Visit note: FPV quadcopter for survey and filming crews

The crews carry a small gimbal or sensor into rough country and fly it by live video. Their present craft won't go in a vehicle case. They want a four-rotor craft that does, and would take 500 a year. It is a middle-priced product: they compare prices, but a cheap craft that drops a sensor is no use to them.

**Flight**
- 13-inch propellers, 650 mm between opposite motors.
- Payload 2 kg. Each rotor to give 35 N at full throttle, for short climbs and gusts.
- Under 2 kg without battery and payload.

**Has to fit**
- Their eight-cell pack, 29.6 V, up to 1.5 kg, strapped on, with an XT90 plug.
- Their payload mounts, which slide on two 10 mm rails at 60 mm centres. Payloads hang up to 150 mm below the rails.
- A 19 mm FPV camera with M2 side threads, set by hand from level to 30° up.
- Two control receivers with T-shaped dipoles, 344 and 182 mm across. They fly behind trees, so control range matters.

**Transport**
- Case 800 x 400 x 200 mm inside. Propellers, video antenna, battery and payload may come off. Everything else must be set up by hand, without tools.

**Ground and weather**
- Landings up to 5 g with everything aboard, on grass, gravel or ice.
- Must stand on a 15° slope without its payload.
- Dry weather, dust, 0 to 35 °C.

**Who makes it**
A small drone workshop with its own saws, routers, mills, lathes, printers and assembly benches. Outside suppliers offer mouldings, castings, sheet metal, extrusions, composites, circuit boards, motors and standard hardware.

## Design

**What the crews' loads come to**

1. **Weight and thrust.** The bare craft comes to about 2.0 kg: 1.84 kg of pieces, 0.15 kg of wires and 0.02 kg of parts on the boards. With battery and payload it weighs (2 + 1.5 + 2) x 9.81 = 54 N, so each rotor lifts 13.5 N in a hover. Full thrust is 4 x 35 / 54 = 2.6 times the weight. A 5 g landing puts 5 x 54 / 2 = 135 N on each of two legs.

2. **Spacing.** 650 mm across the diagonal puts neighbouring motors 460 mm apart and leaves 130 mm between the discs.

**Getting 650 mm into the case**

3. **Arms fold to the sides, over the legs.** A rigid cross is about 530 mm wide and fails the 400 mm case. Arms folded fore and aft fail too, because the folded legs reach 268 mm to each side, 536 mm in all. With both arms of a side swung 45° until they lie parallel, the pack is about 724 x 333 x 145 mm. The price is that folded motors sit 54 mm apart. Their 49.6 mm bells just pass, but the propellers must be off.

4. **A snap clip holds each arm open, and a pin locks it.** Bolts need tools, and four loose pins are four things to lose. Each arm ends in a sleeve that turns on a 5 mm post between two hub plates, 21 mm apart. Further out the tube snaps into a clip whose 15.05 mm mouth lets the 16 mm tube past. I estimate 2.9 N·m to pull it out, against a motor reaction of 0.87 N·m, which presses the arm into its clip in drive and pulls at it only in braking. The clip alone is no positive lock: a branch that pulls at the motor with 2.9 / 0.287 = 10 N opens it, a worn clip gives way sooner, and an arm that folds in flight brings the craft down. So a 4 mm detent pin stands through both hub plates beside each sleeve. It stops the arm after about 0.5 mm at the clip, where the tube needs 2.4 mm to get past the jaws. In braking the motor puts at most 0.87 / 0.03 = 29 N on it. The same hole takes the pin beside the folded arm. Each pin hangs on a 70 mm cord round the nearest deck standoff, too short to reach a propeller, and a sprung ball under the lower plate keeps the pin in. The cords aren't drawn, and these balls are drawn pressed in, as they pass the plates. The price is four more moves at set-up, and an arm whose pin is forgotten has only its clip. That hazard stays open: each pin needs a switch that bars arming without it.

5. **The plates carry the thrust.** The sleeve's flats have 0.1 mm of play in all and bear on the plates over about 36 mm. At full thrust the sleeve's mouth pushes the upper plate with 35 x 293 / 36 = 285 N. A through bolt in each clip ties the plates together beside that point.

**Stiff arms or clear radio**

6. **Phenolic laminate for plates and tubes.** The dipoles hang directly under the rear left arm. Carbon-epoxy is about nine times as stiff, but it conducts and would lie against them. Phenolic laminate doesn't conduct, routes and saws in the shop, and suits the price.

7. **Arm tube 16 x 14 mm.** Section modulus is 166 mm³. Full thrust acts 256 mm beyond the sleeve: 35 x 256 / 166 = 54 MPa, or 21 MPa in a hover. A 2 mm wall would be stiffer, but the three 3 mm motor wires, stacked on one side of the 4 mm cross pin inside, would no longer pass it. At about 7 GPa the arm bends some 8 mm in a hover and 21 mm at full thrust. This is the design's main weakness.

**Torque, current and wires**

8. **Motor.** A 4214 outrunner of 400 rpm/V gives 0.0239 N·m per ampere: 0.58 N·m rated at 24.3 A, 0.87 peak at 36.4 A. The propeller takes the peak at about 8,200 rpm, where it gives 35 N. A loaded hover needs about 0.87 x 13.5 / 35 = 0.34 N·m. The propeller sits directly on the bell, which runs on two 6 x 15 x 5 bearings.

9. **Supply.** Four motors at their peak take 146 A, but an XT90 is good for 90 A. The flight controller measures the current and cuts it back to 90 A after 5 s. The battery lead has no fuse, and pulling the plug is the only isolation.

10. **Motor mount and wires.** Two split aluminium clamps hold a 2 mm plate over the tube without drilling it. The wires run from bullet plugs through a grommet, between the sleeve's lugs, along the tube and back round its tip. A nylon bush covers the tube's edge.

**Landing hard, standing still**

11. **Legs use the arm's joint.** They take the same sleeve, post and clip, so the two sleeve and clip tools serve six joints a craft. Splayed 17°, the feet stand 234 mm apart. The weight pushes a splayed leg toward its clip's mouth, so a 4 mm detent pin locks it. On ice the pin takes 135 x 58 / 18 = 435 N, against 7 kN in double shear. A second hole keeps the leg folded.

**Payload below, battery above**

12. **Rails.** Two 10 x 8 mm tubes sit in rubber grommets in four hangers. A payload at a rail's very end, 63 mm beyond the hanger, gives 5 x 10 x 63 / 58 = 54 MPa at 5 g. The grommets' grip alone could let a rail slide out with its payload, so a split nylon stop is clamped on the rail outside each hanger. At 19 mm it can't pass the hanger's 17 mm bore. It sits against the hanger, or against a payload mount outside it, so that the rail can't creep and lengthen its overhang. With 0.1 N·m on its thumb screw it is drawn shut with 0.1 / (0.2 x 0.0025) = 200 N and holds at least 2 x 0.2 x 200 = 80 N. Nose down at 5 g, the payload pulls each rail with 5 x 2 x 9.81 / 2 = 49 N.

13. **Deck over the boards.** The speed controller is clamped on a heat sink whose fins hang between the hub plates. The flight controller floats on grommets above it. The deck stands 22 mm over the plate and clears the stack screws by 2.5 mm.

14. **Camera.** Two M2 screws with spring washers are pivot and clamp. A bar in the mount ends the tilt at level and at 35°.

**Making 500 a year**

- Hub plates, deck, motor plates, leg cheeks: routed laminate, with corners rounded for the cutter.
- Arms, legs, skids, rails: sawn laminate tube; arms and legs are cross-drilled.
- Sleeves, clips, tees, propellers: moulded PA6-GF30. At 3,000 sleeves and 3,000 clips a year the tools pay. They ask for draft and side cores.
- Park clips and rail stops: routed from PA6-GF30 plate, the stops then slit and cross-drilled. 1,000 clips and 2,000 stops a year, all flat, don't need a tool.
- Tip bushes: moulded PA6. Feet: moulded EPDM.
- Tube clamps, leg seats, seat bars, cheek blocks, hangers: milled 6061-T6, anodised.
- Posts and standoffs: turned 6061-T6, anodised. Nose spacers: sawn tube.
- Heat sink: sawn 6063-T6 extrusion, drilled.
- Camera and antenna mounts: printed PA12.
- Boards: FR4, made and populated outside.
- Bought: motors, camera, transmitter, receivers, antennas, plugs, grommets, pins, inserts, screws.

**Putting it together**

1. Fit leg seats with park clips, cheek blocks, posts, transmitter and receivers to the lower plate.
2. Build the legs, close them between their cheeks and pin them. Add the rail hangers.
3. Bond and pin sleeves on the arm tubes. Stack clamps, tube, plate and motor in a nest, so that the motor stands upright.
4. Lower the arms on their posts.
5. Load the upper plate with heat sink, speed controller and standoffs. Lower it on two dowels and bolt the hub shut. Put in the arms' pins and loop their cords round the standoffs.
6. Plug in the motors. Add flight controller, camera and battery lead.
7. Fit deck, rails with their stops, and antennas, and the propellers last.

Boards are reached by lifting the deck. Changing an arm means lifting the upper plate, which costs service time.

**Against the visit note**

- 13-inch propellers, 650 mm diagonal: met.
- Payload 2 kg: met by calculation in a hover, 21 MPa in the arms against 45 MPa at the 29 N estimated below.
- 35 N a rotor: the motor reaches it by calculation, for 5 s, but only from 8,200 / 400 + 36.4 x 0.25 = 29.6 V up. For a lower pack, a motor of more rpm per volt has to be worked out. So has the structure's strength at 35 N, which is then to be tested. I estimate that arms and clips become doubtful above about 29 N of lasting thrust. The flight controller is therefore set to ease all four motors together after 5 s, until none takes more than its rated 24.3 A: 35 x 24.3 / 36.4 = 23 N.
- Arm flex against the flight control: the arm's natural frequency must be calculated, then tested. If it is too low, the arms need a stiffer tube that doesn't conduct, such as glass-epoxy.
- Under 2 kg: missed by a little, 1.84 + 0.15 + 0.02 = 2.01 kg on the estimate. About 50 g must come off to leave something in hand. Where that can be done without weakening arms or legs has to be worked out; then weigh the first craft.
- Battery and XT90: met for weight and current, with the 90 A limit; the 5 s at 146 A warm the plug by under 25 K by calculation. The pack has about 130 mm of length between camera and antenna, to be checked against theirs.
- Rails at 60 mm: met, but for a payload between the hangers the rails must be drawn out, each with one stop off, and pushed back through its mounts. Payload depth 150 mm: met, 188 mm under the hangers.
- Camera to 30°: met, 35°.
- Dipoles: carried; range to be tested.
- Case: met, 724 x 333 x 145 mm in 800 x 400 x 200 mm. Set-up by hand: met, apart from the propellers.
- 5 g landing: pin and rail stops hold by calculation. The skids aren't shown to hold: 67.5 N on each foot, 78 mm beyond the tee, gives 67.5 x 78 / 58 = 91 MPa, so they need a thicker wall. The rails' 54 MPa must be compared with the tube's bending strength. The whole leg, and the stops' grip on the rails, are to be tested.
- 15° slope: met at about 20°, with feet 97 mm fore and aft of the middle and the centre of gravity near 265 mm.
- Dust: the motors are open, so to be tested. Heat: the speed controller should run about 55 K over the air at rated current, to be tested at 35 °C. Cold: the clips' snap is to be tested at 0 °C.
- Price: not costed.

The model still lacks four changes needed before release: thicker skids, the arm pins' switches, a motor of more rpm per volt, and the 50 g that must come off, plus whatever the other three add.

design.py (build123d, millimetres) builds the pieces and their assembly, and ends with product, the parts list, where each made piece names the folder of its shop programs. Its other words: bodies: what moves as one, the first standing still; joins: how the copies of a body hold; joints: a tree, each at 0 in the pose drawn; stops: copies that meet at the end of a range; followers: pushed along until they touch; cables: drawn only; order: each copy with the way it comes from, and how far; show: about six seconds of the product at work; limbs: a latch, tab or flap that bends as part of its piece; carries: the load of its use; yearly: how many are made in a year; spec: the ratings, loads, sizes and flows of such a product; drives: what moves each axis; tools: tool points with their payload; balances: it walks, flies, swims or balances. Part 1 of 3:

FILE: design.py
"""13-inch FPV quadcopter on a 650 mm folding tube frame. The nose points to -y, the aircraft's left to +x."""
import functools
from math import ceil, cos, hypot, radians, sin, sqrt, tan

from build123d import *


LAMINATE = "phenolic laminate"
NYLON = "PA6-GF30"
ALLOY, PROFILE_ALLOY = "aluminium 6061-T6", "aluminium 6063-T6"
DRAFT = 1
UP = (Align.CENTER, Align.CENTER, Align.MIN)
DOWN = (Align.CENTER, Align.CENTER, Align.MAX)
SIDES = (1, -1)
CORNERS = [(1, 1), (-1, 1), (-1, -1), (1, -1)]

# Metric coarse threads
PITCH = {2: 0.4, 2.5: 0.45, 3: 0.5, 4: 0.7, 5: 0.8}
CLEAR = {2: 2.4, 2.5: 2.9, 3: 3.4, 4: 4.5}
TAP_DEPTH, DRILL_DEPTH = 7, 8.5  # blind M3 holes

# Hub
ARM_Z = 224
HUB_T, PLATE_T, HUB_GAP = 2.5, 2, 21  # the hub's two plates; all other plates
HUB_FLOOR, HUB_ROOF = ARM_Z - HUB_GAP / 2, ARM_Z + HUB_GAP / 2
HUB_BOTTOM, HUB_TOP = HUB_FLOOR - HUB_T, HUB_ROOF + HUB_T
HUB_X, HUB_Y = 72, 83
HUB_RIM = [(HUB_X, 21), (63, 41), (60, 54), (42, 72), (42, HUB_Y)]  # one quarter
PLATE_R = 2  # corners of outlines and windows
WIRE_X, WIRE_Y, WIRE_HOLE, WIRE_BORE, WIRE_FLANGE = 40.5, 9.5, 14, 10, 18  # a grommet for each arm's wires
SIDE_WINDOW = [(54, 0), (60, 0), (60, 19), (57, 29), (54, 24)]
UPPER_BRIDGE, LOWER_BRIDGE = 10, 26  # between the side windows; the lower one carries the leg's cheeks
SINK_WINDOW = (23, 68)  # for the heat sink's fins
END_WINDOW, END_WINDOW_Y = (22, 8), (60, -51)  # for the transmitter's and the receivers' leads
SPARE_HOLE = (44, 34)
FLOOR_HOLE_D = 52

# Arms
MOTOR_R = 325
ARM_ANGLES = (45, 135, 225, 315)
ARM_FOLDS = (-1, 1, -1, 1)  # each arm folds toward its own side
ARM_FOLD = 45
PIVOT_XY = 27
PIVOT_R = hypot(PIVOT_XY, PIVOT_XY)
TUBE_D, TUBE_WALL = 16, 1
ARM_LENGTH = 306
POST_D = 5

# Root sleeve of arms and legs, measured from its pivot
SLEEVE_D, SLEEVE_H, SLEEVE_END = 20.2, HUB_GAP - 0.1, 30.5  # its flats bear on the plates before thrust has lifted the tube 0.1 in its clip
SLEEVE_MOUTH, TUBE_START = 10, 12
SLEEVE_BORE, SLEEVE_EYE = 16.2, 5.2
LUG_W, LUG_T, LUG_BLEND, WIRE_WAY = 12, 4.5, 1, 13.6
PIN_AT, PIN_D, PIN_HOLE, PIN_L = 18, 4, 4.2, 20  # through sleeve and tube: an arm's cross pin, shut in by the plates, or a leg's lock pin

# Clip of arms and legs
CLIP_AT, CLIP_T = 37, 10
CLIP_JAW_R, CLIP_MOUTH, CLIP_LEAD, CLIP_FLARE, CLIP_TIP = 10, 15.05, 5.5, 16.8, 19
CLIP_HINGE, CLIP_ROOT, CLIP_BLEND, CLIP_BACK = 5, 9.2, 1.4, 23.5
CLIP_OFFSET = 1.8  # of the jaws' back from the bore, so that they thicken toward the root
CLIP_GRIP = 0.1  # each jaw's tip is moulded this far into the tube, and presses it into its seat
CLIP_SCREWS = CLIP_BOLT, CLIP_INSERT = 11.5, 20  # the through bolt ties both plates together beside the sleeve's mouth
CLIP_NOTCH_W, CLIP_NOTCH_AT = 9, 14.5
INSERT_D, INSERT_L, INSERT_HOLE = 3.5, 3, 4.6
PARK_T, PARK_SCREW = 5, (6, 4)  # the same jaws on the leg seat's inner face hold the folded arms

# Motor mount
CLAMP_X, CLAMP_Y = 25.5, 11
CLAMP_T, CLAMP_H, CLAMP_POST, CLAMP_RING_R, CLAMP_SLIT = 6, 10, 6, 9.6, 0.6
CLAMP_BLEND = 1.7
MOUNT_TOP = CLAMP_H + PLATE_T
MOUNT_RIM = [(31, 15), (17, 15), (12, 18), (-12, 18), (-17, 15), (-31, 15), (-36, 13), (-68, 13)]  # one half
MOUNT_SLOTS, MOUNT_SLOT = (-42, -58), (12, 5, 6)  # places; length, width, offset
MOUNT_EYE = 11
MOTOR_PCD = 30  # four M4 of a 42 mm outrunner
CUP_D, CUP_H, CUP_SEAT = 7, 2.5, 1.5
BUSH_D, BUSH_BORE, BUSH_FLANGE, BUSH_L = 13.8, 11, 1.5, 5

# Motor 4214, from its mounting face
BELL_D, BELL_SKIRT, BELL_SHOULDER, MOTOR_H = 49.6, 6.5, 25, 32
BELL_SPOKES, SEAT_D, STUD_D, STUD_L = 6, 15, 5, 28
BASE_D, BASE_T, BASE_RIM_D, BASE_RIM_T = 43, 5, 46, 1
SHRINK_AT, SHRINK_L, SHRINK_T, LEAD_Z = 24, 13, 0.5, 3.5  # heat-shrink sleeve on its three leads
STATOR_D, STATOR_L, STATOR_Z, STATOR_TEETH = 42, 14, 11, 18
COIL_OVERHANG = 2.2
POLES, AIR_GAP, MAGNET_T = 24, 0.5, 1.8
TOWER_D, TOWER_H = 19, 27
BEARING_BORE, BEARING_D, BEARING_W = 6, 15, 5  # 696ZZ
BEARING_Z = (3, TOWER_H - BEARING_W)

# Propeller 13 x 10, three blades
PROP_HUB_D, PROP_HUB_H, PROP_BORE, PROP_BLADES = 20, 10, 5.1, 3
PROP_POCKET_D, PROP_POCKET_R, PROP_WEB = 3.4, 6.2, 3
PROP_WASHER = (10, 5.3, 1)  # ISO 7089 M5
BLADE_EDGE = 0.8
BLADE = [  # radius, chord, angle, sweep toward the leading edge, height, thickness
    (8, 12, 23, 0, 3.4, 5), (18, 16.5, 33, 0, 3.9, 4.4), (32, 25, 38, 0, 4.3, 3.7), (48, 30, 36, 0, 4.6, 3.3), (68, 30, 30, 0, 4.8, 2.9),
    (90, 28, 24, -1, 4.8, 2.5), (115, 24, 19, -2, 4.4, 2.1), (140, 19, 16, -3, 3.8, 1.7), (155, 15, 15, -4, 3.3, 1.4), (164.5, 11, 14, -5, 3, 1.2)]
ROTOR_HANDS = (-1, 1, -1, 1)  # 1 turns anticlockwise seen from above
ROTOR_ANGLES = (30, 43, 53, 82)

# Legs
LEG_X, LEG_Z, LEG_SPLAY = 59, 200.5, 17
LEG_FOLD = 90 - LEG_SPLAY  # up to level
LOCK_GRIP, LOCK_TIP, LOCK_BALL, LOCK_BALL_OUT = HUB_GAP + 2 * PLATE_T + 0.2, 4, 1.6, 0.4  # detent pin, put in from behind
ARM_LOCK_GRIP, ARM_LOCK = HUB_GAP + 2 * HUB_T + 0.2, (29.9, 12.4)  # an arm's detent pin; from the pivot, close beside the sleeve of the open arm and of the folded one
LOCK_STOW = (7, -(LUG_W + PIN_D) / 2)  # from the pivot: the pin's second hole, where the folded leg's lugs rest on it
FOOT_D, FOOT_NECK_D, FOOT_L, FOOT_DEPTH, FOOT_DIMPLE = 20, 15, 23, 17, 0.6
LEG_REACH = (LEG_Z - FOOT_D / 2) / cos(radians(LEG_SPLAY))  # pivot to skid
LEG_LENGTH = 180
SKID_D, SKID_LENGTH = 10, 208
TEE_D, TEE_H, TEE_COLLAR_D, TEE_COLLAR_H = 20.2, 34, 22, 5
TEE_RUN_D, TEE_RUN_L, TEE_RUN_BORE = 14, 38, 10.2
TEE_FLOOR = LEG_REACH - TUBE_START - LEG_LENGTH
TEE_BOLT_Z, TEE_BOSS_D, TEE_BOSS_W = 30.5, 6.2, 21
TEE_VENT_Z, TEE_VENT_D = 10, 2  # lets air and spare glue out
SEAT_IN, SEAT_OUT, SEAT_W, SEAT_WINDOW_D, SEAT_WINDOW_Z = 64, HUB_X + 0.4, 2 * PIVOT_XY - TUBE_D, 9, 14
SEAT_SCREW_X, SEAT_TOP_Y, SEAT_BOTTOM_Y = 68, 12, 15.5
DOWEL_Y, DOWEL_D, DOWEL_L, DOWEL_DEPTH = 6.5, 2, 6, 4  # one in each seat locates the upper plate
TONGUE_OUT, TONGUE_H, TONGUE_SCREW = 82, 8, (77.5, HUB_FLOOR + 4)
TONGUE_DROP = HUB_FLOOR - LEG_Z - SLEEVE_D / 2  # below the seat's foot, down to the folded leg's sleeve
BAR_BOSS_D, BAR_H, BAR_WEB = 7, 4, 4
BLOCK_X, BLOCK_L, BLOCK_H, BLOCK_SCREW_X = 38, 12, 8, 41.5
BLOCK_CROSS = (46, HUB_BOTTOM - BLOCK_H / 2)
CHEEK_RIM = [(40, HUB_BOTTOM, 2), (73, HUB_BOTTOM, 1.1), (73, 222, 4), (82.5, 222, 4), (82.5, 208, 6), (73, 188, 10), (68, 158, 5),
             (57, 156.5, 4), (52, 151.5, 3), (45, 152, 3.5), (51, 172, 4), (46, 179, 4), (40, 202, 6)]  # x, z, corner radius

# Rails on the 60 mm gimbal standard
RAIL_X, RAIL_Z, RAIL_D, RAIL_LENGTH = 30, 199.5, 10, 280
HANGER_Y, HANGER_T, HANGER_D, HANGER_BORE, HANGER_SCREW = 77, 5, 22, 17, 8.5
HANGER_TAP, HANGER_DRILL = 4.8, 5.6
GROMMET_D, GROMMET_BORE, GROMMET_LIP = 21, 9.5, 2
STOP_D, STOP_T, STOP_FOOT, STOP_SLIT = 19, 8, 12.5, 1  # clamped on the rail, too wide for the hanger's bore
STOP_BORE = RAIL_D - 0.04  # as the thumb screw draws it shut
THUMB_AT, THUMB_L, THUMB_HEAD = 8.5, 20, (8, 4)  # the stop's M2.5 thumb screw

# Deck
STANDOFF_X, STANDOFF_Y, STANDOFF_H = 22, 47, 22
STANDOFF_D, STANDOFF_FOOT_D, STANDOFF_FOOT_H = 5, 6.5, 4
DECK_Z = HUB_TOP + STANDOFF_H
DECK_RIM = [(32, 10), (27, 16), (27, 34), (31, 40), (31, 52), (26, 57), (14, 57), (10, 53)]  # one quarter
DECK_SLOTS, DECK_SLOT = (23, 41), (32, 6)
DECK_HOLES = [(28, 5), (28, -5), (-28, 5), (-28, -5)]

# Board stack on the 30.5 mm standard: the speed controller is clamped on its heat sink, the flight controller floats on grommets
STACK_PITCH, BOARD_T, BOARD_R = 30.5, 1.6, 3
SINK_L, SINK_T, SINK_R = 66, 2, 0.4
FINS, FIN_PITCH, FIN_H, FIN_ROOT, FIN_TIP = 5, 4.8, 16, 1.6, 1.1
ESC_SPACER = (6, 3.2, 2)
GAP_PAD, GAP_PAD_Y = (45, 12, 1.2), (6, 26)  # the MOSFETs squeeze it by a fifth
ESC_W, ESC_L, ESC_HOLE = 47, 86, 3.2
ESC_Z = HUB_TOP + SINK_T + ESC_SPACER[2]
ESC_TOP = ESC_Z + BOARD_T
STACK_NUT_H, DAMPER_D, DAMPER_H = 4, 6.5, 2
FC_W, FC_L, FC_HOLE = 42, 54, 4
FC_Z = ESC_TOP + STACK_NUT_H + DAMPER_H
FC_TOP = FC_Z + BOARD_T
PHASE_Y = (7, 22.8, 29)
BULLET_D, BULLET_PIN_L, BULLET_SOCKET, BULLET_GRIP = 3.5, 6, (4.5, 8), (5, 3.5)  # 3.5 mm bullet connectors: diameter, length
BATTERY_PAD = (5.5, 37.4)
ESC_SOCKET = (0, -39.5)
FC_SOCKETS = {"power": (0, -23.7), "camera": (0, -23.7), "radio 1": (7.6, -23.7), "radio 2": (-7.6, -23.7), "video": (0, 23.7),
              "satellite": (17.7, -5.3), "payload": (17.7, 5.3)}  # JST SH; the one for power lies underneath
WIRE_D, WIRE_PITCH, WIRE_BEND, TIP_BEND = 3, 3.1, 10, 9.6  # 14 AWG, silicone

# Camera, 19 mm "micro" size with M2 side threads
CAMERA_Y, CAMERA_Z, CAMERA_TILT = -72, HUB_TOP + 14.5, 35
CAMERA_W, CAMERA_FRONT, CAMERA_BACK, LENS_D, LENS_TIP = 19, 7, 9, 15, 23
CAMERA_PLUG = (10, 4, 2)
CAMERA_WASHER = (5, 2.2, 0.5)  # a light spring at its working height: keeps the clamp pressed as the nylon settles
YOKE_T, YOKE_BAR_H, YOKE_BAR = 3, 5, (-83, -75)
YOKE_RIM = [(-83, 0), (-54, 0), (-69, 26), (-75, 26), (-83, 9)]  # y, height
NOSE_X, NOSE_Y, SPACER_D, NOSE_BOSS_H = 11.5, -79, 5, 7

# Radio
VTX_Y, VTX_W, VTX_H, VTX_PITCH = 48, 28, 9, 20
RX_X, RX_Y, RX_SIZE = 9, -48, (13, 22, 5)
MAST_X, MAST_Y, MAST_TOP = -16, 74, 408
MAST_D, MAST_HEAD_D, MAST_HEAD_H, MAST_SEAM = 4.4, 27, 30, 12
SMA_D, SMA_HEX, SMA_NUT_H, SMA_L = 6.35, 8, 2, 19  # SMA, 1/4-36
MAST_BOSS_D, MAST_BOSS_H, MAST_ARM_T, MAST_EYE_D = 13, 9, 3, 8.2
DIPOLES = {"Long": (233, 344, -15), "Short": (212, 182, -8)}  # place on the arm, span, skew
DIPOLE_T, DIPOLE_W, DIPOLE_STEM, DIPOLE_TIE, COAX_TIE = 3, 6, 13, 9, 141
TIE_W, TIE_T, TIE_HEAD = 2.5, 1, (4.7, 5, 3.6)
LEAD_D, SADDLE_AT, SADDLE_TURN, SADDLE_L = 5, (-11, 54), 140, (2.5, 10.5)  # the battery leads' tie; the saddle's length to each side of it
PLUG_AT, PLUG_RISE, PLUG_TURN, PLUG_POLES = (-45, 82, 266), 34, 168, 11  # XT90
PLUG_W, PLUG_H, PLUG_L, SHEATH_TAPER, SHEATH_L, SHEATH_T = 22, 11, 30, 8, 14, 0.6


# ---------------------------------------------------------------- shared geometry

def around(quarter):
    """An outline from its quarter in +x +y, anticlockwise."""
    half = [*quarter, *[(-x, y) for x, y in reversed(quarter)]]
    return [*half, *[(-x, -y) for x, y in half]]


def four(x, y):
    return [(sx * x, sy * y) for sx, sy in CORNERS]


def rounded(points, radius=PLATE_R):
    """A polygon with round corners; a third number of a point is its own radius."""
    corners, arcs = [Vector(p[:2]) for p in points], []
    for k, (point, corner) in enumerate(zip(points, corners)):
        back, on = (corners[k - 1] - corner).normalized(), (corners[(k + 1) % len(corners)] - corner).normalized()
        leg = (point[2] if len(point) > 2 else radius) / tan(radians(back.get_angle(on) / 2))
        arcs.append(Edge.make_tangent_arc(corner + back * leg, -back, corner + on * leg))
    face = Face(Wire([edge for k, arc in enumerate(arcs) for edge in (Edge.make_line(arcs[k - 1] @ 1, arc @ 0), arc)]))
    return face if face.normal_at().Z > 0 else -face


def turned(profile):
    """A half section of (radius, z) points, ready to revolve about z."""
    return Face(Wire.make_polygon([(r, 0, z) for r, z in profile]))


def blind_tap(d, tap, drill):
    """A tapped hole from z = 0 downward, with its drill's point."""
    core = (d - PITCH[d]) / 2
    return Solid.revolve(turned([(0, 0), (d / 2, 0), (d / 2, -tap), (core, -tap), (core, -drill), (0, -drill - core / tan(radians(59)))]), 360, Axis.Z)


def facing(origin, way):
    return Location(Plane(origin, z_dir=way))


def flat(place):
    return place.position.X, place.position.Y


OVER = Rot(180, 0, 0)
ARMS = [Rot(0, 0, a) * Pos(PIVOT_R, 0, ARM_Z) for a in ARM_ANGLES]  # at the pivot, x along the tube
MOUNTS = [arm * Pos(MOTOR_R - PIVOT_R, 0, 0) for arm in ARMS]
MOTORS = [mount * Pos(0, 0, MOUNT_TOP) for mount in MOUNTS]
HALVES = [Rot(0, 0, 0), Rot(0, 0, 180)]
LEGS = [half * Pos(LEG_X, 0, LEG_Z) * Rot(0, 90 - LEG_SPLAY, 0) * Rot(-90, 0, 0) for half in HALVES]  # x along the tube, y inboard
CLIPS = [arm * Pos(CLIP_AT, 0, 0) * Rot(90 + 90 * fold, 0, 0) for arm, fold in zip(ARMS, ARM_FOLDS)] + [leg * Pos(CLIP_AT, 0, 0) for leg in LEGS]
MOTOR_SCREWS = four(MOTOR_PCD / sqrt(8), MOTOR_PCD / sqrt(8))
STACK = four(STACK_PITCH / 2, STACK_PITCH / 2)
STANDOFFS = four(STANDOFF_X, STANDOFF_Y)
HANGERS = four(RAIL_X, HANGER_Y)
HANGER_SCREWS = [(x + s * HANGER_SCREW, y) for x, y in HANGERS for s in SIDES]
NOSE = [(s * NOSE_X, NOSE_Y) for s in SIDES]
DOWELS = [(s * SEAT_SCREW_X, s * DOWEL_Y) for s in SIDES]
ARM_LOCK_HOLES = four(PIVOT_XY + ARM_LOCK[0], PIVOT_XY + ARM_LOCK[1])
VTX_SCREWS = [(x, VTX_Y + y) for x, y in four(VTX_PITCH / 2, VTX_PITCH / 2)]


# ---------------------------------------------------------------- routed plates

def hub_plate(bridge, holes, windows):
    """What both hub plates share, less the given holes [(diameter, places)] and windows."""
    with BuildPart() as plate:
        with BuildSketch():
            add(rounded(around(HUB_RIM)))
            for sx, sy in CORNERS:
                add(rounded([(sx * x, sy * max(y, bridge / 2)) for x, y in SIDE_WINDOW]), mode=Mode.SUBTRACT)
            add(windows, mode=Mode.SUBTRACT)
        extrude(amount=HUB_T)
        shared = [(CLEAR[3], four(PIVOT_XY, PIVOT_XY)), (PIN_HOLE, ARM_LOCK_HOLES), (CLEAR[2.5], NOSE + HANGER_SCREWS), (CLEAR[2.5], [flat(clip * Pos(0, y, 0)) for clip in CLIPS[:4] for y in CLIP_SCREWS])]
        for d, places in shared + holes:
            with Locations(*places):
                Cylinder(d / 2, HUB_T, align=UP, mode=Mode.SUBTRACT)
    return plate.part


def make_lower_plate():
    with BuildSketch() as windows:
        Circle(FLOOR_HOLE_D / 2)
    return hub_plate(LOWER_BRIDGE, [(CLEAR[3], four(SEAT_SCREW_X, SEAT_BOTTOM_Y)), (CLEAR[3], [(s * BLOCK_SCREW_X, 0) for s in SIDES]),
                                    (CLEAR[2], VTX_SCREWS)], windows.sketch)


def make_upper_plate():
    with BuildSketch() as windows:
        RectangleRounded(*SINK_WINDOW, PLATE_R)
        with Locations(*four(WIRE_X, WIRE_Y)):
            Circle(WIRE_HOLE / 2)
        with Locations(*[(0, y) for y in END_WINDOW_Y]):
            RectangleRounded(*END_WINDOW, PLATE_R)
    return hub_plate(UPPER_BRIDGE, [(CLEAR[3], four(SEAT_SCREW_X, SEAT_TOP_Y)), (CLEAR[3], STANDOFFS), (CLEAR[3], STACK), (6.5, [(MAST_X, MAST_Y)]),
                                    (DOWEL_D + 0.1, DOWELS), (CLEAR[2.5], four(*SPARE_HOLE))], windows.sketch)


def make_deck():
    with BuildPart() as deck:
        with BuildSketch():
            add(rounded(around(DECK_RIM)))
            length, width = DECK_SLOT
            with Locations(*[(0, -y) for y in DECK_SLOTS]):
                SlotOverall(length, width, mode=Mode.SUBTRACT)  # battery straps
            with Locations(*[(s * (length + width) / 4, y) for y in DECK_SLOTS for s in SIDES]):
                SlotOverall((length - width) / 2, width, mode=Mode.SUBTRACT)
            with Locations(*STANDOFFS):
                Circle(CLEAR[3] / 2, mode=Mode.SUBTRACT)
            with Locations(*DECK_HOLES):
                Circle(CLEAR[2.5] / 2, mode=Mode.SUBTRACT)
        extrude(amount=PLATE_T)
    return deck.part


def make_motor_plate():
    with BuildPart() as plate:
        with BuildSketch():
            add(rounded([*MOUNT_RIM, *[(x, -y) for x, y in reversed(MOUNT_RIM)]], 3))
            Circle(MOUNT_EYE / 2, mode=Mode.SUBTRACT)  # clears the shaft's end screw
            with Locations(*[(x, s * MOUNT_SLOT[2]) for x in MOUNT_SLOTS for s in SIDES]):
                SlotOverall(*MOUNT_SLOT[:2], mode=Mode.SUBTRACT)
            with Locations(*MOTOR_SCREWS):
                Circle(CLEAR[4] / 2, mode=Mode.SUBTRACT)
            with Locations(*four(CLAMP_X, CLAMP_Y)):
                Circle(CLEAR[2.5] / 2, mode=Mode.SUBTRACT)
        extrude(amount=PLATE_T)
    return plate.part


def make_leg_cheek():
    """Drawn in the aircraft's x and z, from the leg's pivot."""
    clip = [(CLIPS[4] * Pos(0, y, 0)).position for y in CLIP_SCREWS]
    with BuildPart() as cheek:
        with BuildSketch():
            add(rounded([(x - LEG_X, z - LEG_Z, r) for x, z, r in CHEEK_RIM]))
            with Locations((0, 0), *[(x - LEG_X, z - LEG_Z) for x, z in (TONGUE_SCREW, BLOCK_CROSS)]):
                Circle(CLEAR[3] / 2, mode=Mode.SUBTRACT)
            with Locations(*[(p.X - LEG_X, p.Z - LEG_Z) for p in clip]):
                Circle(CLEAR[2.5] / 2, mode=Mode.SUBTRACT)
            with Locations(flat(Rot(0, 0, -LEG_FOLD) * Pos(PIN_AT, 0)), LOCK_STOW):
                Circle(PIN_HOLE / 2, mode=Mode.SUBTRACT)
        extrude(amount=PLATE_T)
    return cheek.part


# ---------------------------------------------------------------- tubes, along x from 0

def tube(d, length, cross_holes=()):
    with BuildPart() as piece:
        with BuildSketch(Plane.YZ):
            Circle(d / 2)
            Circle(d / 2 - TUBE_WALL, mode=Mode.SUBTRACT)
        extrude(amount=length)
        for x, across, hole in cross_holes:
            with Locations(facing((x, 0, 0), across)):
                Cylinder(hole / 2, 2 * d, mode=Mode.SUBTRACT)
    return piece.part


ARM_HOLES = [(PIN_AT - TUBE_START, (0, 0, 1), PIN_HOLE)]  # place, direction, diameter
LEG_HOLES = [*ARM_HOLES, (LEG_REACH - TEE_BOLT_Z - TUBE_START, (0, 1, 0), CLEAR[2.5])]


def make_arm_tube():
    return tube(TUBE_D, ARM_LENGTH, ARM_HOLES)


def make_leg_tube():
    return tube(TUBE_D, LEG_LENGTH, LEG_HOLES)


def make_skid_tube():
    return tube(SKID_D, SKID_LENGTH)


def make_rail():
    return tube(RAIL_D, RAIL_LENGTH)


def make_nose_spacer():
    return tube(SPACER_D, HUB_GAP)


# ---------------------------------------------------------------- mouldings

def sleeve_socket():
    """The tube's socket, with a lead-in and a shoulder for its end."""
    r = SLEEVE_BORE / 2
    section = [(SLEEVE_MOUTH, 0), (SLEEVE_MOUTH, WIRE_WAY / 2), (TUBE_START, WIRE_WAY / 2 + 0.1), (TUBE_START, r - 0.05),
               (SLEEVE_END - 0.5, r + 0.12), (SLEEVE_END, r + 0.6), (SLEEVE_END, 0)]
    return Solid.revolve(Face(Wire.make_polygon(section)), 360, Axis.X)


def sleeve_fork():
    """The room between the lugs, where the wires leave."""
    z, reach = SLEEVE_H / 2 - LUG_T, SLEEVE_MOUTH + LUG_W
    open_z = z + reach * tan(radians(DRAFT))
    section = Wire.make_polygon([(SLEEVE_MOUTH, -SLEEVE_D, z), (-LUG_W, -SLEEVE_D, open_z), (-LUG_W, -SLEEVE_D, -open_z), (SLEEVE_MOUTH, -SLEEVE_D, -z)])
    room = Solid.extrude(Face(section), (0, 2 * SLEEVE_D, 0))
    return room.fillet(LUG_BLEND, room.edges().filter_by(Axis.Y).group_by(Axis.X)[-1])


def make_root_sleeve():
    with BuildPart() as sleeve:
        with BuildSketch():
            Circle(LUG_W / 2)
            Rectangle(SLEEVE_END, LUG_W, align=(Align.MIN, Align.CENTER))
        extrude(amount=SLEEVE_H / 2, taper=DRAFT)
        mirror(about=Plane.XY)
        with BuildSketch(Plane.YZ.offset(SLEEVE_MOUTH)):
            Circle(SLEEVE_D / 2)
        extrude(amount=SLEEVE_END - SLEEVE_MOUTH)
        add([sleeve_socket(), sleeve_fork()], mode=Mode.SUBTRACT)
        Cylinder(SLEEVE_EYE / 2, SLEEVE_H, mode=Mode.SUBTRACT)
        with Locations((PIN_AT, 0)):
            Cylinder(PIN_HOLE / 2, SLEEVE_H, mode=Mode.SUBTRACT)
    return sleeve.part


CLIP_INSERTS = [facing((0, CLIP_INSERT, s * HUB_GAP / 2), (0, 0, s)) for s in SIDES]


def jaws(high, less=0):
    """The line of two jaws round a tube at the origin, open toward -x and drawn in by less; it ends on a block that reaches to ±high."""
    bore, jaw, mouth, lead, root, blend = TUBE_D / 2 + less, CLIP_JAW_R - less, CLIP_MOUTH / 2 + less, less - CLIP_LEAD, CLIP_ROOT + less, CLIP_BLEND + less
    throat = -sqrt((bore - CLIP_GRIP) ** 2 - mouth ** 2)
    curl = (throat ** 2 + (bore - mouth) ** 2) / (2 * (bore - mouth))  # tangent to the bore
    along = root - blend - CLIP_OFFSET
    hollow = Vector(along, sqrt((jaw + blend) ** 2 - along ** 2))  # the middle of the root's blend
    heel = hollow.normalized() * jaw + (CLIP_OFFSET, 0)
    with BuildLine(mode=Mode.PRIVATE) as outline:
        ThreePointArc((0, bore), (bore, 0), (0, -bore))
        for s in SIDES:
            RadiusArc((0, s * bore), (throat, s * mouth), -s * curl)
            Polyline((throat, s * mouth), (lead, s * (CLIP_FLARE / 2 + less)), (lead, s * (CLIP_TIP / 2 - less)), (CLIP_OFFSET, s * jaw))
            RadiusArc((CLIP_OFFSET, s * jaw), (heel.X, s * heel.Y), s * jaw)
            RadiusArc((heel.X, s * heel.Y), (root, s * hollow.Y), -s * blend)
            Line((root, s * hollow.Y), (root, s * high))
    return outline.edges()


def clip_section(x):
    """The clip's outline at x, drawn in by its draft."""
    less = abs(x) * tan(radians(DRAFT / 2))
    high, back, notch, notch_y = HUB_GAP / 2 - less, CLIP_BACK - less, CLIP_NOTCH_W / 2 + less, CLIP_NOTCH_AT + CLIP_NOTCH_W / 2
    with BuildLine(mode=Mode.PRIVATE) as outline:
        add(jaws(high, less))
        ThreePointArc((notch_y, notch), (notch_y - notch, 0), (notch_y, -notch))
        for s in SIDES:
            Polyline((CLIP_ROOT + less, s * high), (back, s * high), (back, s * notch), (notch_y, s * notch))
    return Plane.YZ.offset(x) * Face(outline.wire())


def bolt_way(side):
    """One half of the through bolt's hole, with its draft."""
    r, end = CLEAR[2.5] / 2, side * HUB_GAP / 2
    return Pos(0, CLIP_BOLT) * Solid.revolve(turned([(0, 0), (r - 0.1, 0), (r, end), (0, end)]), 360, Axis.Z)


def make_clip():
    """The tube lies along x and snaps in from -y."""
    with BuildPart() as clip:
        loft([clip_section(0), clip_section(CLIP_T / 2)], ruled=True)
        mirror(about=Plane.YZ)
        with Locations(*CLIP_INSERTS):
            Cylinder(INSERT_D / 2, INSERT_HOLE, align=DOWN, mode=Mode.SUBTRACT)
        add([bolt_way(s) for s in SIDES], mode=Mode.SUBTRACT)
    return clip.part


def make_park_clip():
    """Routed from nylon plate, with jaws for a folded arm at each end."""
    high = HUB_GAP / 2 - 0.2
    with BuildPart() as clip:
        with BuildSketch():
            with BuildLine():
                add([Pos(-PIVOT_XY, 0) * edge for edge in jaws(high)])
                Polyline((CLIP_ROOT - PIVOT_XY, high), (0, high), (0, -high), (CLIP_ROOT - PIVOT_XY, -high))
            make_face()
            mirror(about=Plane.YZ)
            with Locations((0, SEAT_WINDOW_Z - HUB_GAP / 2)):
                Circle(SEAT_WINDOW_D / 2, mode=Mode.SUBTRACT)
            with Locations(*[(s * PARK_SCREW[0], PARK_SCREW[1] - HUB_GAP / 2) for s in SIDES]):
                Circle(CLEAR[3] / 2, mode=Mode.SUBTRACT)
        extrude(amount=PARK_T)
    return clip.part


STOP_SEATS = [facing((s * STOP_D / 2, -THUMB_AT, 0), (s, 0, 0)) for s in SIDES]  # of the thumb screw's head, and of its insert


def make_rail_stop():
    """Routed from nylon plate, slit, and drilled across its foot; the rail lies along z."""
    with BuildPart() as stop:
        with BuildSketch():
            Circle(STOP_D / 2)
            Rectangle(STOP_D, STOP_FOOT, align=(Align.CENTER, Align.MAX))
            Circle(STOP_BORE / 2, mode=Mode.SUBTRACT)
            Rectangle(STOP_SLIT, STOP_FOOT, align=(Align.CENTER, Align.MAX), mode=Mode.SUBTRACT)
        extrude(amount=STOP_T / 2, both=True)
        with Locations(STOP_SEATS[0]):
            Cylinder(CLEAR[2.5] / 2, STOP_D, align=DOWN, mode=Mode.SUBTRACT)
        with Locations(STOP_SEATS[1]):
            Cylinder(INSERT_D / 2, INSERT_L, align=DOWN, mode=Mode.SUBTRACT)
    return stop.part


def tee_socket():
    r = SLEEVE_BORE / 2
    return Solid.revolve(turned([(0, TEE_FLOOR), (r - 0.05, TEE_FLOOR), (r + 0.18, TEE_H - 0.5), (r + 0.6, TEE_H), (0, TEE_H)]), 360, Axis.Z)


def tee_run(side):
    """One half of the skid's bore."""
    r, end = TEE_RUN_BORE / 2, side * TEE_RUN_L / 2
    return Solid.revolve(Face(Wire.make_polygon([(0, 0), (r - 0.05, 0), (r + 0.12, end - side * 0.4), (r + 0.5, end), (0, end)])), 360, Axis.Y)


def make_tee():
    """The skid lies along y, the leg along z."""
    with BuildPart() as tee:
        Cylinder(TEE_RUN_D / 2, TEE_RUN_L, rotation=(90, 0, 0))
        collar = TEE_H - TEE_COLLAR_H
        revolve(turned([(0, 0), (TEE_RUN_D / 2 - 0.5, 0), (TEE_D / 2, TEE_FLOOR), (TEE_D / 2, collar - 1), (TEE_COLLAR_D / 2 - 0.2, collar), (TEE_COLLAR_D / 2 - 0.2, TEE_H), (0, TEE_H)]), Axis.Z)
        with Locations((0, 0, TEE_BOLT_Z)):
            Cylinder(TEE_BOSS_D / 2, 2 * TEE_COLLAR_D, rotation=(0, 90, 0), mode=Mode.SUBTRACT)
            Cylinder(TEE_BOSS_D / 2, TEE_BOSS_W, rotation=(0, 90, 0))  # flat seats for head and nut
            Cylinder(CLEAR[2.5] / 2, TEE_BOSS_W, rotation=(0, 90, 0), mode=Mode.SUBTRACT)
        with Locations((0, 0, TEE_VENT_Z)):
            Cylinder(TEE_VENT_D / 2, TEE_COLLAR_D, rotation=(0, 90, 0), mode=Mode.SUBTRACT)
        add([tee_socket(), tee_run(1), tee_run(-1)], mode=Mode.SUBTRACT)
    return tee.part


FOOT_WAIST = 10  # its widest ring, from the open end
FOOT_GRIP = 0.3  # stretch on the skid, each side


def make_foot():
    grip = SKID_D / 2 - FOOT_GRIP
    with BuildPart() as foot:
        with BuildSketch(Plane.XZ):
            with BuildLine():
                Polyline((0, FOOT_L - FOOT_DIMPLE), (0, FOOT_DEPTH), (grip, FOOT_DEPTH), (grip, 0.8), (grip + 0.8, 0), (FOOT_NECK_D / 2, 0), (FOOT_NECK_D / 2 + 0.2, 3), (FOOT_D / 2 - 0.8, 4))
                ThreePointArc((FOOT_D / 2 - 0.8, 4), (FOOT_D / 2, FOOT_WAIST), (FOOT_D / 2 - 0.8, 16))
                Line((FOOT_D / 2 - 0.8, 16), (FOOT_NECK_D / 2, 17))
                RadiusArc((FOOT_NECK_D / 2, 17), (2, FOOT_L), -8)
                Polyline((2, FOOT_L), (2 - FOOT_DIMPLE, FOOT_L - FOOT_DIMPLE), (0, FOOT_L - FOOT_DIMPLE))
            make_face()
        revolve(axis=Axis.Z)
    return foot.part


def make_tip_bush():
    """Keeps the phase wires off the tube's edge; its flange lies on z = 0."""
    r, bore = BUSH_D / 2, BUSH_BORE / 2
    with BuildPart() as bush:
        revolve(turned([(bore + 0.1, -BUSH_L), (r - 0.4, -BUSH_L), (r - 0.05, -BUSH_L + 0.6), (r, 0), (TUBE_D / 2, 0), (TUBE_D / 2 - 0.4, BUSH_FLANGE),
                        (bore + 0.8, BUSH_FLANGE), (bore, 0)]), Axis.Z)
    return bush.part


def blade_point(row, hand, along, lift=0.0):
    """A point of a blade's section: along runs from -0.5 at the trailing edge to 0.5 at the leading edge."""
    r, chord, angle, sweep, height, _ = row
    return Vector(r, hand * (sweep + along * chord * cos(radians(angle))), height + along * chord * sin(radians(angle)) + lift)


def blade_section(row, hand):
    """A flat underside and a cambered back, with a land at both edges."""
    point, belly = functools.partial(blade_point, row, hand), row[5] - BLADE_EDGE
    back = [point(a, BLADE_EDGE + belly * k) for a, k in ((0.5, 0), (0.35, 0.72), (0.1, 1), (-0.2, 0.7), (-0.5, 0))]
    return Wire([Edge.make_line(point(-0.5), point(0.5)), Edge.make_line(point(0.5), back[0]), Edge.make_spline(back), Edge.make_line(back[-1], point(-0.5))])


@functools.cache
def propeller(hand):
    blade = Solid.make_loft([blade_section(row, hand) for row in BLADE])
    with BuildPart() as prop:
        r = PROP_HUB_D / 2
        revolve(turned([(0, 0), (r - 0.2, 0), (r, PROP_HUB_H / 2), (r - 0.2, PROP_HUB_H), (0, PROP_HUB_H)]), Axis.Z)
        with PolarLocations(0, PROP_BLADES):
            add(blade)
        Cylinder(PROP_BORE / 2, PROP_HUB_H, align=UP, mode=Mode.SUBTRACT)  # M5 motor shaft
        with PolarLocations(PROP_POCKET_R, 2 * PROP_BLADES, 30):
            Cone(PROP_POCKET_D / 2, PROP_POCKET_D / 2 - 0.15, PROP_HUB_H - PROP_WEB, align=UP, mode=Mode.SUBTRACT)
    return prop.part


def make_propeller_ccw():
    return propeller(1)


def make_propeller_cw():
    return propeller(-1)


# ---------------------------------------------------------------- milled and turned aluminium

def clamp_half(hole):
    """Its bore lies along z through the origin, and its posts point to +y."""
    with BuildPart() as half:
        with BuildSketch() as outline:
            Circle(CLAMP_RING_R)
            with Locations((CLAMP_Y, 0), (-CLAMP_Y, 0)):
                Rectangle(CLAMP_POST, 2 * CLAMP_H)
            fillet([v for v in outline.vertices() if abs(abs(v.X) - CLAMP_Y + CLAMP_POST / 2) < 0.01 and 0 < v.Y < CLAMP_H - 1], CLAMP_BLEND)
            Circle(TUBE_D / 2, mode=Mode.SUBTRACT)
            with Locations((0, CLAMP_SLIT / 2)):
                Rectangle(2 * TUBE_D, TUBE_D, align=(Align.CENTER, Align.MAX), mode=Mode.SUBTRACT)
        extrude(amount=CLAMP_T / 2, both=True)
        with Locations((CLAMP_Y, 0), (-CLAMP_Y, 0)):
            Cylinder(hole / 2, 2 * CLAMP_H, rotation=(90, 0, 0), mode=Mode.SUBTRACT)
    return half.part


def make_upper_clamp():
    return clamp_half(CLEAR[2.5])


def make_lower_clamp():
    return clamp_half(2.5)


PARK_TAPS = [((SEAT_IN, s * PARK_SCREW[0], PARK_SCREW[1]), (-1, 0, 0)) for s in SIDES]
SEAT_TAPS = [*[((SEAT_SCREW_X, s * SEAT_TOP_Y, HUB_GAP), (0, 0, 1)) for s in SIDES], *[((SEAT_SCREW_X, s * SEAT_BOTTOM_Y, 0), (0, 0, -1)) for s in SIDES], *PARK_TAPS,
             *[((TONGUE_SCREW[0], s * HUB_GAP / 2, TONGUE_SCREW[1] - HUB_FLOOR), (0, s, 0)) for s in SIDES]]


def make_leg_seat():
    """Stands on the lower plate; its ends stop the folded arms, and its tongue carries the cheeks and stops the folded leg."""
    with BuildPart() as seat:
        with BuildSketch(Plane.YZ.offset(SEAT_IN)):
            Rectangle(SEAT_W, HUB_GAP, align=(Align.CENTER, Align.MIN))
            with Locations((0, SEAT_WINDOW_Z)):
                Circle(SEAT_WINDOW_D / 2, mode=Mode.SUBTRACT)
        extrude(amount=SEAT_OUT - SEAT_IN)
        with BuildSketch(Plane.YZ.offset(SEAT_OUT)):
            with Locations((0, -TONGUE_DROP)):
                Rectangle(HUB_GAP, TONGUE_H + TONGUE_DROP, align=(Align.CENTER, Align.MIN))
        extrude(amount=TONGUE_OUT - SEAT_OUT)
        with Locations(*[facing(*tap) for tap in SEAT_TAPS]):
            add(blind_tap(3, TAP_DEPTH, DRILL_DEPTH), mode=Mode.SUBTRACT)
        with Locations((SEAT_SCREW_X, DOWEL_Y, HUB_GAP)):
            Cylinder(DOWEL_D / 2, DOWEL_DEPTH + 1, align=DOWN, mode=Mode.SUBTRACT)
    return seat.part


def make_seat_bar():
    """Spreads the leg seat's screws over the upper plate."""
    with BuildPart() as bar:
        with BuildSketch() as outline:
            Rectangle(BAR_WEB, 2 * SEAT_TOP_Y)
            with Locations((0, SEAT_TOP_Y), (0, -SEAT_TOP_Y)):
                Circle(BAR_BOSS_D / 2)
            fillet([v for v in outline.vertices() if abs(abs(v.X) - BAR_WEB / 2) < 0.01], 3.5)
            with Locations((0, SEAT_TOP_Y), (0, -SEAT_TOP_Y)):
                Circle(CLEAR[3] / 2, mode=Mode.SUBTRACT)
        extrude(amount=BAR_H)
    return bar.part


BLOCK_TAPS = [((BLOCK_CROSS[0], s * HUB_GAP / 2, -BLOCK_H / 2), (0, s, 0)) for s in SIDES]


def make_cheek_block():
    """Hangs under the lower plate, between the cheeks."""
    with BuildPart() as block:
        with Locations((BLOCK_X + BLOCK_L / 2, 0)):
            Box(BLOCK_L, HUB_GAP, BLOCK_H, align=DOWN)
        with Locations((BLOCK_SCREW_X, 0)):
            Cylinder(1.5, BLOCK_H, align=DOWN, mode=Mode.SUBTRACT)
        with Locations(*[facing(*tap) for tap in BLOCK_TAPS]):
            add(blind_tap(3, TAP_DEPTH, DRILL_DEPTH), mode=Mode.SUBTRACT)
    return block.part


HANGER_DROP = HUB_BOTTOM - RAIL_Z
HANGER_TAPS = [((s * HANGER_SCREW, HANGER_DROP, 0), (0, 1, 0)) for s in SIDES]


def make_rail_hanger():
    with BuildPart() as hanger:
        with BuildSketch():
            Circle(HANGER_D / 2)
            Rectangle(HANGER_D, HANGER_DROP, align=(Align.CENTER, Align.MIN))
            Circle(HANGER_BORE / 2, mode=Mode.SUBTRACT)
        extrude(amount=HANGER_T / 2, both=True)
        with Locations(*[facing(*tap) for tap in HANGER_TAPS]):
            add(blind_tap(2.5, HANGER_TAP, HANGER_DRILL), mode=Mode.SUBTRACT)
    return hanger.part


def make_heat_sink():
    """A length of finned profile along x. Its base lies on z = 0, and its fins hang in the air that passes between the hub's plates."""
    with BuildPart() as sink:
        with BuildSketch(Plane.YZ) as profile:
            Rectangle(ESC_W, SINK_T, align=(Align.CENTER, Align.MIN))
            with GridLocations(FIN_PITCH, 0, FINS, 1):
                Polygon((-FIN_ROOT / 2, 0), (-FIN_TIP / 2, -FIN_H), (FIN_TIP / 2, -FIN_H), (FIN_ROOT / 2, 0), align=None)
            fillet(profile.vertices(), SINK_R)
        extrude(amount=SINK_L / 2, both=True)
        with Locations(*STACK):
            Cylinder(CLEAR[3] / 2, SINK_T, align=UP, mode=Mode.SUBTRACT)
    return sink.part


EDGE = 0.3
POST_PROFILE = [(POST_D / 2 - EDGE, 0), (POST_D / 2, EDGE), (POST_D / 2, HUB_GAP - EDGE), (POST_D / 2 - EDGE, HUB_GAP)]
STANDOFF_PROFILE = [(STANDOFF_FOOT_D / 2 - EDGE, 0), (STANDOFF_FOOT_D / 2, EDGE), (STANDOFF_FOOT_D / 2, STANDOFF_FOOT_H), (STANDOFF_D / 2, STANDOFF_FOOT_H + 1),
                    (STANDOFF_D / 2, STANDOFF_H - EDGE), (STANDOFF_D / 2 - EDGE, STANDOFF_H)]


def pillar(profile):
    """Tapped M3 at both ends."""
    length = profile[-1][1]
    with BuildPart() as piece:
        revolve(turned([(0, 0), *profile, (0, length)]), Axis.Z)
        with Locations(Pos(0, 0, length), OVER):
            add(blind_tap(3, TAP_DEPTH, DRILL_DEPTH), mode=Mode.SUBTRACT)
    return piece.part


def make_pivot_post():
    return pillar(POST_PROFILE)


def make_deck_standoff():
    return pillar(STANDOFF_PROFILE)


# ---------------------------------------------------------------- printed mounts, standing on the upper plate

def make_camera_mount():
    """Two cheeks that the camera's screws draw in; the bar between them ends the tilt."""
    inner = CAMERA_W / 2
    with BuildPart() as mount:
        with BuildSketch(Plane.YZ.offset(inner)):
            add(rounded([(*p, r) for p, r in zip(YOKE_RIM, (0.5, 0.5, 3, 3, 6))]))
            with Locations((CAMERA_Y, CAMERA_Z - HUB_TOP)):
                Circle(CLEAR[2] / 2, mode=Mode.SUBTRACT)
        extrude(amount=YOKE_T)
        mirror(about=Plane.YZ)
        with Locations((0, sum(YOKE_BAR) / 2)):
            Box(2 * (NOSE_X + INSERT_D), YOKE_BAR[1] - YOKE_BAR[0], YOKE_BAR_H, align=UP)
        with Locations(*[(s * (NOSE_X + INSERT_D + inner) / 2, NOSE_Y) for s in SIDES]):
            Box(NOSE_X + INSERT_D - inner, YOKE_BAR[1] - YOKE_BAR[0], NOSE_BOSS_H, align=UP)
        with Locations(*NOSE):
            Cylinder(INSERT_D / 2, INSERT_L + 0.8, align=UP, mode=Mode.SUBTRACT)
            Cylinder(1.3, NOSE_BOSS_H - 1.2, align=UP, mode=Mode.SUBTRACT)
    return mount.part


def make_antenna_mount():
    """Clamped under the SMA socket's nut, which stands free on its boss; an eye round the rear standoff keeps it from turning. The battery leads are tied to its saddle."""
    eye = Vector(-STANDOFF_X - MAST_X, STANDOFF_Y - MAST_Y)
    with BuildPart() as mount:
        with BuildSketch(Plane.XY.offset(MAST_BOSS_H - MAST_ARM_T)):
            SlotCenterPoint(eye / 2, eye, MAST_EYE_D)
            with Locations(Pos(Vector(SADDLE_AT) - (MAST_X, MAST_Y)) * Rot(0, 0, SADDLE_TURN) * Pos(-SADDLE_L[0], 0)):
                Rectangle(sum(SADDLE_L), 2 * LEAD_D, align=(Align.MIN, Align.CENTER))
            with Locations(eye):
                Circle(STANDOFF_D / 2 + 0.2, mode=Mode.SUBTRACT)
        extrude(amount=MAST_ARM_T)
        Cylinder(MAST_BOSS_D / 2, MAST_BOSS_H, align=UP)
        Cylinder(SMA_D / 2 + 0.2, MAST_BOSS_H, align=UP, mode=Mode.SUBTRACT)
    return mount.part


# ---------------------------------------------------------------- bare boards

def board(width, length, hole):
    with BuildPart() as card:
        with BuildSketch():
            RectangleRounded(width, length, BOARD_R)
            with Locations(*STACK):
                Circle(hole / 2, mode=Mode.SUBTRACT)
        extrude(amount=BOARD_T)
    return card.part


def make_speed_controller():
    return board(ESC_W, ESC_L, ESC_HOLE)


def make_flight_controller():
    return board(FC_W, FC_L, FC_HOLE)


# ---------------------------------------------------------------- the bought motor

def make_motor_base():
    with BuildPart() as base:
        Cone(BASE_D / 2 - 1, BASE_RIM_D / 2, BASE_T, align=UP)
        with BuildSketch():
            with PolarLocations(BASE_D / 2, 4):
                Circle(7)  # air inlets, with struts between them
            with PolarLocations(BASE_D / 2, 4, 45):
                Circle(3)
            with Locations(*MOTOR_SCREWS):
                Circle(2)
        extrude(amount=BASE_T, mode=Mode.SUBTRACT)
        with BuildSketch(Plane.XY.offset(BASE_T)):
            Circle(BASE_RIM_D / 2)
            Circle(STATOR_D / 2, mode=Mode.SUBTRACT)
        extrude(amount=BASE_RIM_T)
        Cylinder(TOWER_D / 2, TOWER_H, align=UP)
        Cylinder(BEARING_D / 2 - 1, TOWER_H, align=UP, mode=Mode.SUBTRACT)
        Cylinder(BEARING_D / 2, BEARING_Z[0] + BEARING_W, align=UP, mode=Mode.SUBTRACT)
        with Locations((0, 0, BEARING_Z[1])):
            Cylinder(BEARING_D / 2, BEARING_W, align=UP, mode=Mode.SUBTRACT)
    return base.part


YOKE_R, TOOTH_W, SHOE_T = 12, 2, 1  # stator laminations


def make_motor_stator():
    with BuildPart() as stator:
        with BuildSketch(Plane.XY.offset(STATOR_Z)):
            Circle(STATOR_D / 2)
            Circle(STATOR_D / 2 - SHOE_T, mode=Mode.SUBTRACT)
            with PolarLocations(STATOR_D / 2, STATOR_TEETH, 180 / STATOR_TEETH):
                Rectangle(4 * SHOE_T, 1.6, mode=Mode.SUBTRACT)  # slot openings
            with PolarLocations((TOWER_D + STATOR_D - SHOE_T) / 4, STATOR_TEETH):
                Rectangle((STATOR_D - TOWER_D - SHOE_T) / 2, TOOTH_W)
            Circle(YOKE_R)
            Circle(TOWER_D / 2, mode=Mode.SUBTRACT)
        extrude(amount=STATOR_L)
    return stator.part


def make_motor_winding():
    """A coil on each tooth, and the ring of links under them."""
    inner, outer, middle = YOKE_R + 0.2, STATOR_D / 2 - SHOE_T - 0.3, STATOR_Z + STATOR_L / 2
    with BuildPart() as coil:
        for r, wide in ((inner, 3.8), (outer, 5.2)):
            with BuildSketch(Plane.YZ.offset(r)):
                with Locations((0, middle)):
                    SlotOverall(STATOR_L + 2 * COIL_OVERHANG, wide, rotation=90)
        loft()
        with Locations((outer, 0, middle)):
            Box(STATOR_D, TOOTH_W, STATOR_L, mode=Mode.SUBTRACT)
    with BuildPart() as winding:
        with PolarLocations(0, STATOR_TEETH):
            add(coil.part)
        with BuildSketch(Plane.XY.offset(STATOR_Z - COIL_OVERHANG - 0.5)):
            Circle(outer - 1)
            Circle(outer - 3, mode=Mode.SUBTRACT)
        extrude(amount=2)
    return winding.part


MAGNET_IN = STATOR_D / 2 + AIR_GAP
MAGNET_OUT = MAGNET_IN + MAGNET_T


def make_motor_magnets():
    """Alternate poles, standing on their retaining lip."""
    with BuildPart() as magnets:
        with BuildSketch(Plane.XY.offset(STATOR_Z - 1)):
            Circle(MAGNET_OUT)
            Circle(MAGNET_IN, mode=Mode.SUBTRACT)
        extrude(amount=STATOR_L + 1)
        with Locations((0, 0, STATOR_Z)), PolarLocations(MAGNET_OUT, POLES):
            Box(4 * MAGNET_T, 1, STATOR_L, align=UP, mode=Mode.SUBTRACT)
    return magnets.part


def make_motor_can():
    """The steel ring that closes the magnets' flux."""
    r, seam = BELL_D / 2, BELL_SKIRT + 3
    with BuildPart() as can:
        revolve(turned([(MAGNET_OUT, BELL_SKIRT), (r - 0.8, BELL_SKIRT), (r, seam - 0.3), (r - 0.3, seam), (r, seam + 0.3), (r, BELL_SHOULDER), (MAGNET_OUT, BELL_SHOULDER)]), Axis.Z)
    return can.part


def make_motor_bell():
    r, rim = BELL_D / 2, STATOR_D / 2 + 0.6
    with BuildPart() as bell:
        with BuildSketch(Plane.XZ):
            with BuildLine():
                RadiusArc((r, BELL_SHOULDER), (rim, MOTOR_H - 3.4), -4)
                Polyline((rim, MOTOR_H - 3.4), (SEAT_D / 2, MOTOR_H - 1), (SEAT_D / 2, MOTOR_H), (BEARING_BORE / 2, MOTOR_H), (BEARING_BORE / 2, TOWER_H), (4.3, TOWER_H),
                         (4.3, TOWER_H + 1), (SEAT_D / 2, TOWER_H + 2), (rim, TOWER_H + 0.3), (MAGNET_OUT, BELL_SHOULDER), (r, BELL_SHOULDER))
            make_face()
        revolve(axis=Axis.Z)
        with BuildSketch(Plane.XY.offset(BELL_SHOULDER + 0.5)):
            Circle(MAGNET_OUT + 0.5)
            Circle(SEAT_D / 2 + 1.5, mode=Mode.SUBTRACT)
            with PolarLocations(0, BELL_SPOKES):
                Rectangle(r, 2.2, align=(Align.MIN, Align.CENTER), mode=Mode.SUBTRACT)
        extrude(amount=MOTOR_H, mode=Mode.SUBTRACT)  # windows between the spokes
    return bell.part


def make_motor_shaft():
    """With the head of its end screw under the lower bearing."""
    r, top = BEARING_BORE / 2, MOTOR_H + STUD_L
    with BuildPart() as shaft:
        revolve(turned([(0, 0.5), (4.3, 0.5), (4.3, BEARING_Z[0]), (r, BEARING_Z[0]), (r, MOTOR_H), (STUD_D / 2, MOTOR_H), (STUD_D / 2, top - 0.6), (STUD_D / 2 - 0.6, top), (0, top)]), Axis.Z)
    return shaft.part


def ring(outer, inner, height):
    with BuildPart() as piece:
        Cylinder(outer / 2, height, align=UP)
        Cylinder(inner / 2, height, align=UP, mode=Mode.SUBTRACT)
    return piece.part


def make_lead_sleeve():
    """Shrunk round the three leads, which lie along x."""
    with BuildPart() as sleeve:
        with BuildSketch(Plane.YZ):
            SlotCenterToCenter(2 * WIRE_PITCH, WIRE_D + 2 * SHRINK_T)
            SlotCenterToCenter(2 * WIRE_PITCH, WIRE_D, mode=Mode.SUBTRACT)
        extrude(amount=SHRINK_L)
    return sleeve.part


def make_bearing_outer():
    return ring(BEARING_D, 9, BEARING_W)


def make_bearing_inner():
    return ring(8.9, BEARING_BORE, BEARING_W)


# ---------------------------------------------------------------- other bought units

def make_camera():
    """Looks along -y; the origin lies between its side threads."""
    with BuildPart() as camera:
        with BuildSketch(Plane.XZ.offset(-CAMERA_BACK)):
            RectangleRounded(CAMERA_W, CAMERA_W, 2)
        extrude(amount=CAMERA_BACK + CAMERA_FRONT)
        r = LENS_D / 2
        barrel = [(0, CAMERA_FRONT), (r + 0.5, CAMERA_FRONT), (r + 0.5, 12), (6, 12), (6, 15), (r, 16), (r, LENS_TIP - 0.8), (r - 0.8, LENS_TIP), (r - 2, LENS_TIP), (4, LENS_TIP - 1.5), (0, LENS_TIP - 0.5)]
        revolve(Face(Wire.make_polygon([(x, -y) for x, y in barrel])), Axis.Y)
        with Locations(*[facing((s * CAMERA_W / 2, 0, 0), (s, 0, 0)) for s in SIDES]):
            Cylinder(1, 4, align=DOWN, mode=Mode.SUBTRACT)
    return camera.part


def make_camera_plug():
    with BuildPart() as plug:
        Box(*CAMERA_PLUG, align=(Align.CENTER, Align.MAX, Align.MIN))
    return plug.part

def make_video_transmitter():
    with BuildPart() as unit:
        with BuildSketch():
            RectangleRounded(VTX_W, VTX_W, 2)
        extrude(amount=VTX_H)
        with Locations((0, 0, VTX_H)), GridLocations(3.5, 0, 7, 1):
            Box(2, VTX_W, 3, align=DOWN, mode=Mode.SUBTRACT)  # cooling fins
        with Locations(*four(VTX_PITCH / 2, VTX_PITCH / 2)):
            Cylinder(1, 5, align=UP, mode=Mode.SUBTRACT)
    return unit.part


def make_receiver():
    with BuildPart() as unit:
        Box(*RX_SIZE, align=UP)
        fillet(unit.edges().filter_by(Axis.Y), 1)
    return unit.part


def make_sma_socket():
    """Its flange bears on z = 0 from below."""
    with BuildPart() as socket:
        with BuildSketch():
            RegularPolygon(SMA_HEX / 2, 6, major_radius=False)
        extrude(amount=-2)
        Cylinder(SMA_D / 2, SMA_L, align=UP)
        Cylinder(2, 7, align=DOWN)
    return socket.part


def make_sma_nut():
    return nut(SMA_D, SMA_HEX, SMA_NUT_H)


MAST_Z = HUB_ROOF + SMA_L - 5


def make_video_antenna():
    top, r, stalk = MAST_TOP - MAST_Z, MAST_HEAD_D / 2, MAST_D / 2
    neck = top - MAST_HEAD_H
    with BuildPart() as antenna:
        with BuildSketch():
            RegularPolygon(SMA_HEX / 2, 6, major_radius=False)
        extrude(amount=7)
        with BuildSketch(Plane.XZ):
            with BuildLine():
                Polyline((r - 1.5, top - 1), (r - 3, top), (0, top), (0, 7), (3, 7), (3, 11), (stalk, 12), (stalk, neck - 3), (3.5, neck - 2), (3.5, neck), (7, neck + 0.5))
                RadiusArc((7, neck + 0.5), (r - 1, neck + 7), 12)
                ThreePointArc((r - 1, neck + 7), (r, neck + 17), (r - 1.5, top - 1))
            make_face()
        revolve(axis=Axis.Z)
        with Locations((0, 0, neck + MAST_SEAM)):
            Torus(r, 0.6, mode=Mode.SUBTRACT)  # the seam of the head's cap
        Cylinder(SMA_D / 2, 5, align=UP, mode=Mode.SUBTRACT)
    return antenna.part


def dipole(span, skew):
    """A T antenna: its stem lies along -x under the tube, whose underside is z = 0."""
    with BuildPart() as antenna:
        Box(DIPOLE_STEM, DIPOLE_W, DIPOLE_T, align=(Align.MAX, Align.CENTER, Align.MAX))
        with Locations(Rot(0, 0, skew)):
            Box(5, 44, DIPOLE_T, align=DOWN)
        with Locations(Pos(0, 0, -DIPOLE_T / 2) * Rot(0, 0, skew) * Rot(90, 0, 0)):
            Cylinder(1, span)
            with Locations((0, 0, span / 2 - 8), (0, 0, 8 - span / 2)):
                Cylinder(1.4, 16)  # end caps
    return antenna.part


def make_long_dipole():
    return dipole(*DIPOLES["Long"][1:])


def make_short_dipole():
    return dipole(*DIPOLES["Short"][1:])


def cable_tie(width, depth):
    """Closed round the tube, which lies along x, and round what lies under it."""
    with BuildPart() as tie:
        with BuildSketch(Plane.YZ):
            r, low = TUBE_D / 2, -TUBE_D / 2 - depth
            for grow, mode in ((TIE_T, Mode.ADD), (0, Mode.SUBTRACT)):
                Circle(r + grow, mode=mode)
                side = (r + grow) * cos(radians(30)), -(r + grow) * sin(radians(30))
                Polygon((-side[0], side[1]), (-width / 2 - 0.6 * grow, low - grow), (width / 2 + 0.6 * grow, low - grow), side, align=None, mode=mode)
        extrude(amount=TIE_W / 2, both=True)
        with Locations((0, -width / 2, low - TIE_T / 2)):
            Box(*TIE_HEAD, align=DOWN)
    return tie.part


def make_antenna_tie():
    return cable_tie(DIPOLE_W, DIPOLE_T)


def make_coax_tie():
    return cable_tie(4, 2)


def make_lead_tie():
    """Closed round the saddle, whose top is z = 0, and round both leads on it."""
    with BuildPart() as tie:
        with BuildSketch(Plane.YZ):
            for grow, mode in ((TIE_T, Mode.ADD), (0, Mode.SUBTRACT)):
                y, low, high = LEAD_D + grow, -MAST_ARM_T - grow, LEAD_D + grow
                add(rounded([(-y, low, grow + 0.05), (y, low, grow + 0.05), (y, high, LEAD_D / 2 + grow), (-y, high, LEAD_D / 2 + grow)]), mode=mode)
        extrude(amount=TIE_W / 2, both=True)
        with Locations((0, 0, -MAST_ARM_T - TIE_T / 2)):
            Box(*TIE_HEAD, align=DOWN)
    return tie.part


def plug_outline(less=0):
    """An XT90's keyed section."""
    x, y, key = PLUG_W / 2 - less, PLUG_H / 2 - less, 3 - less / 2
    return Polygon((-x, -y), (x - key, -y), (x, key - y), (x, y - key), (x - key, y), (-x, y), align=None)
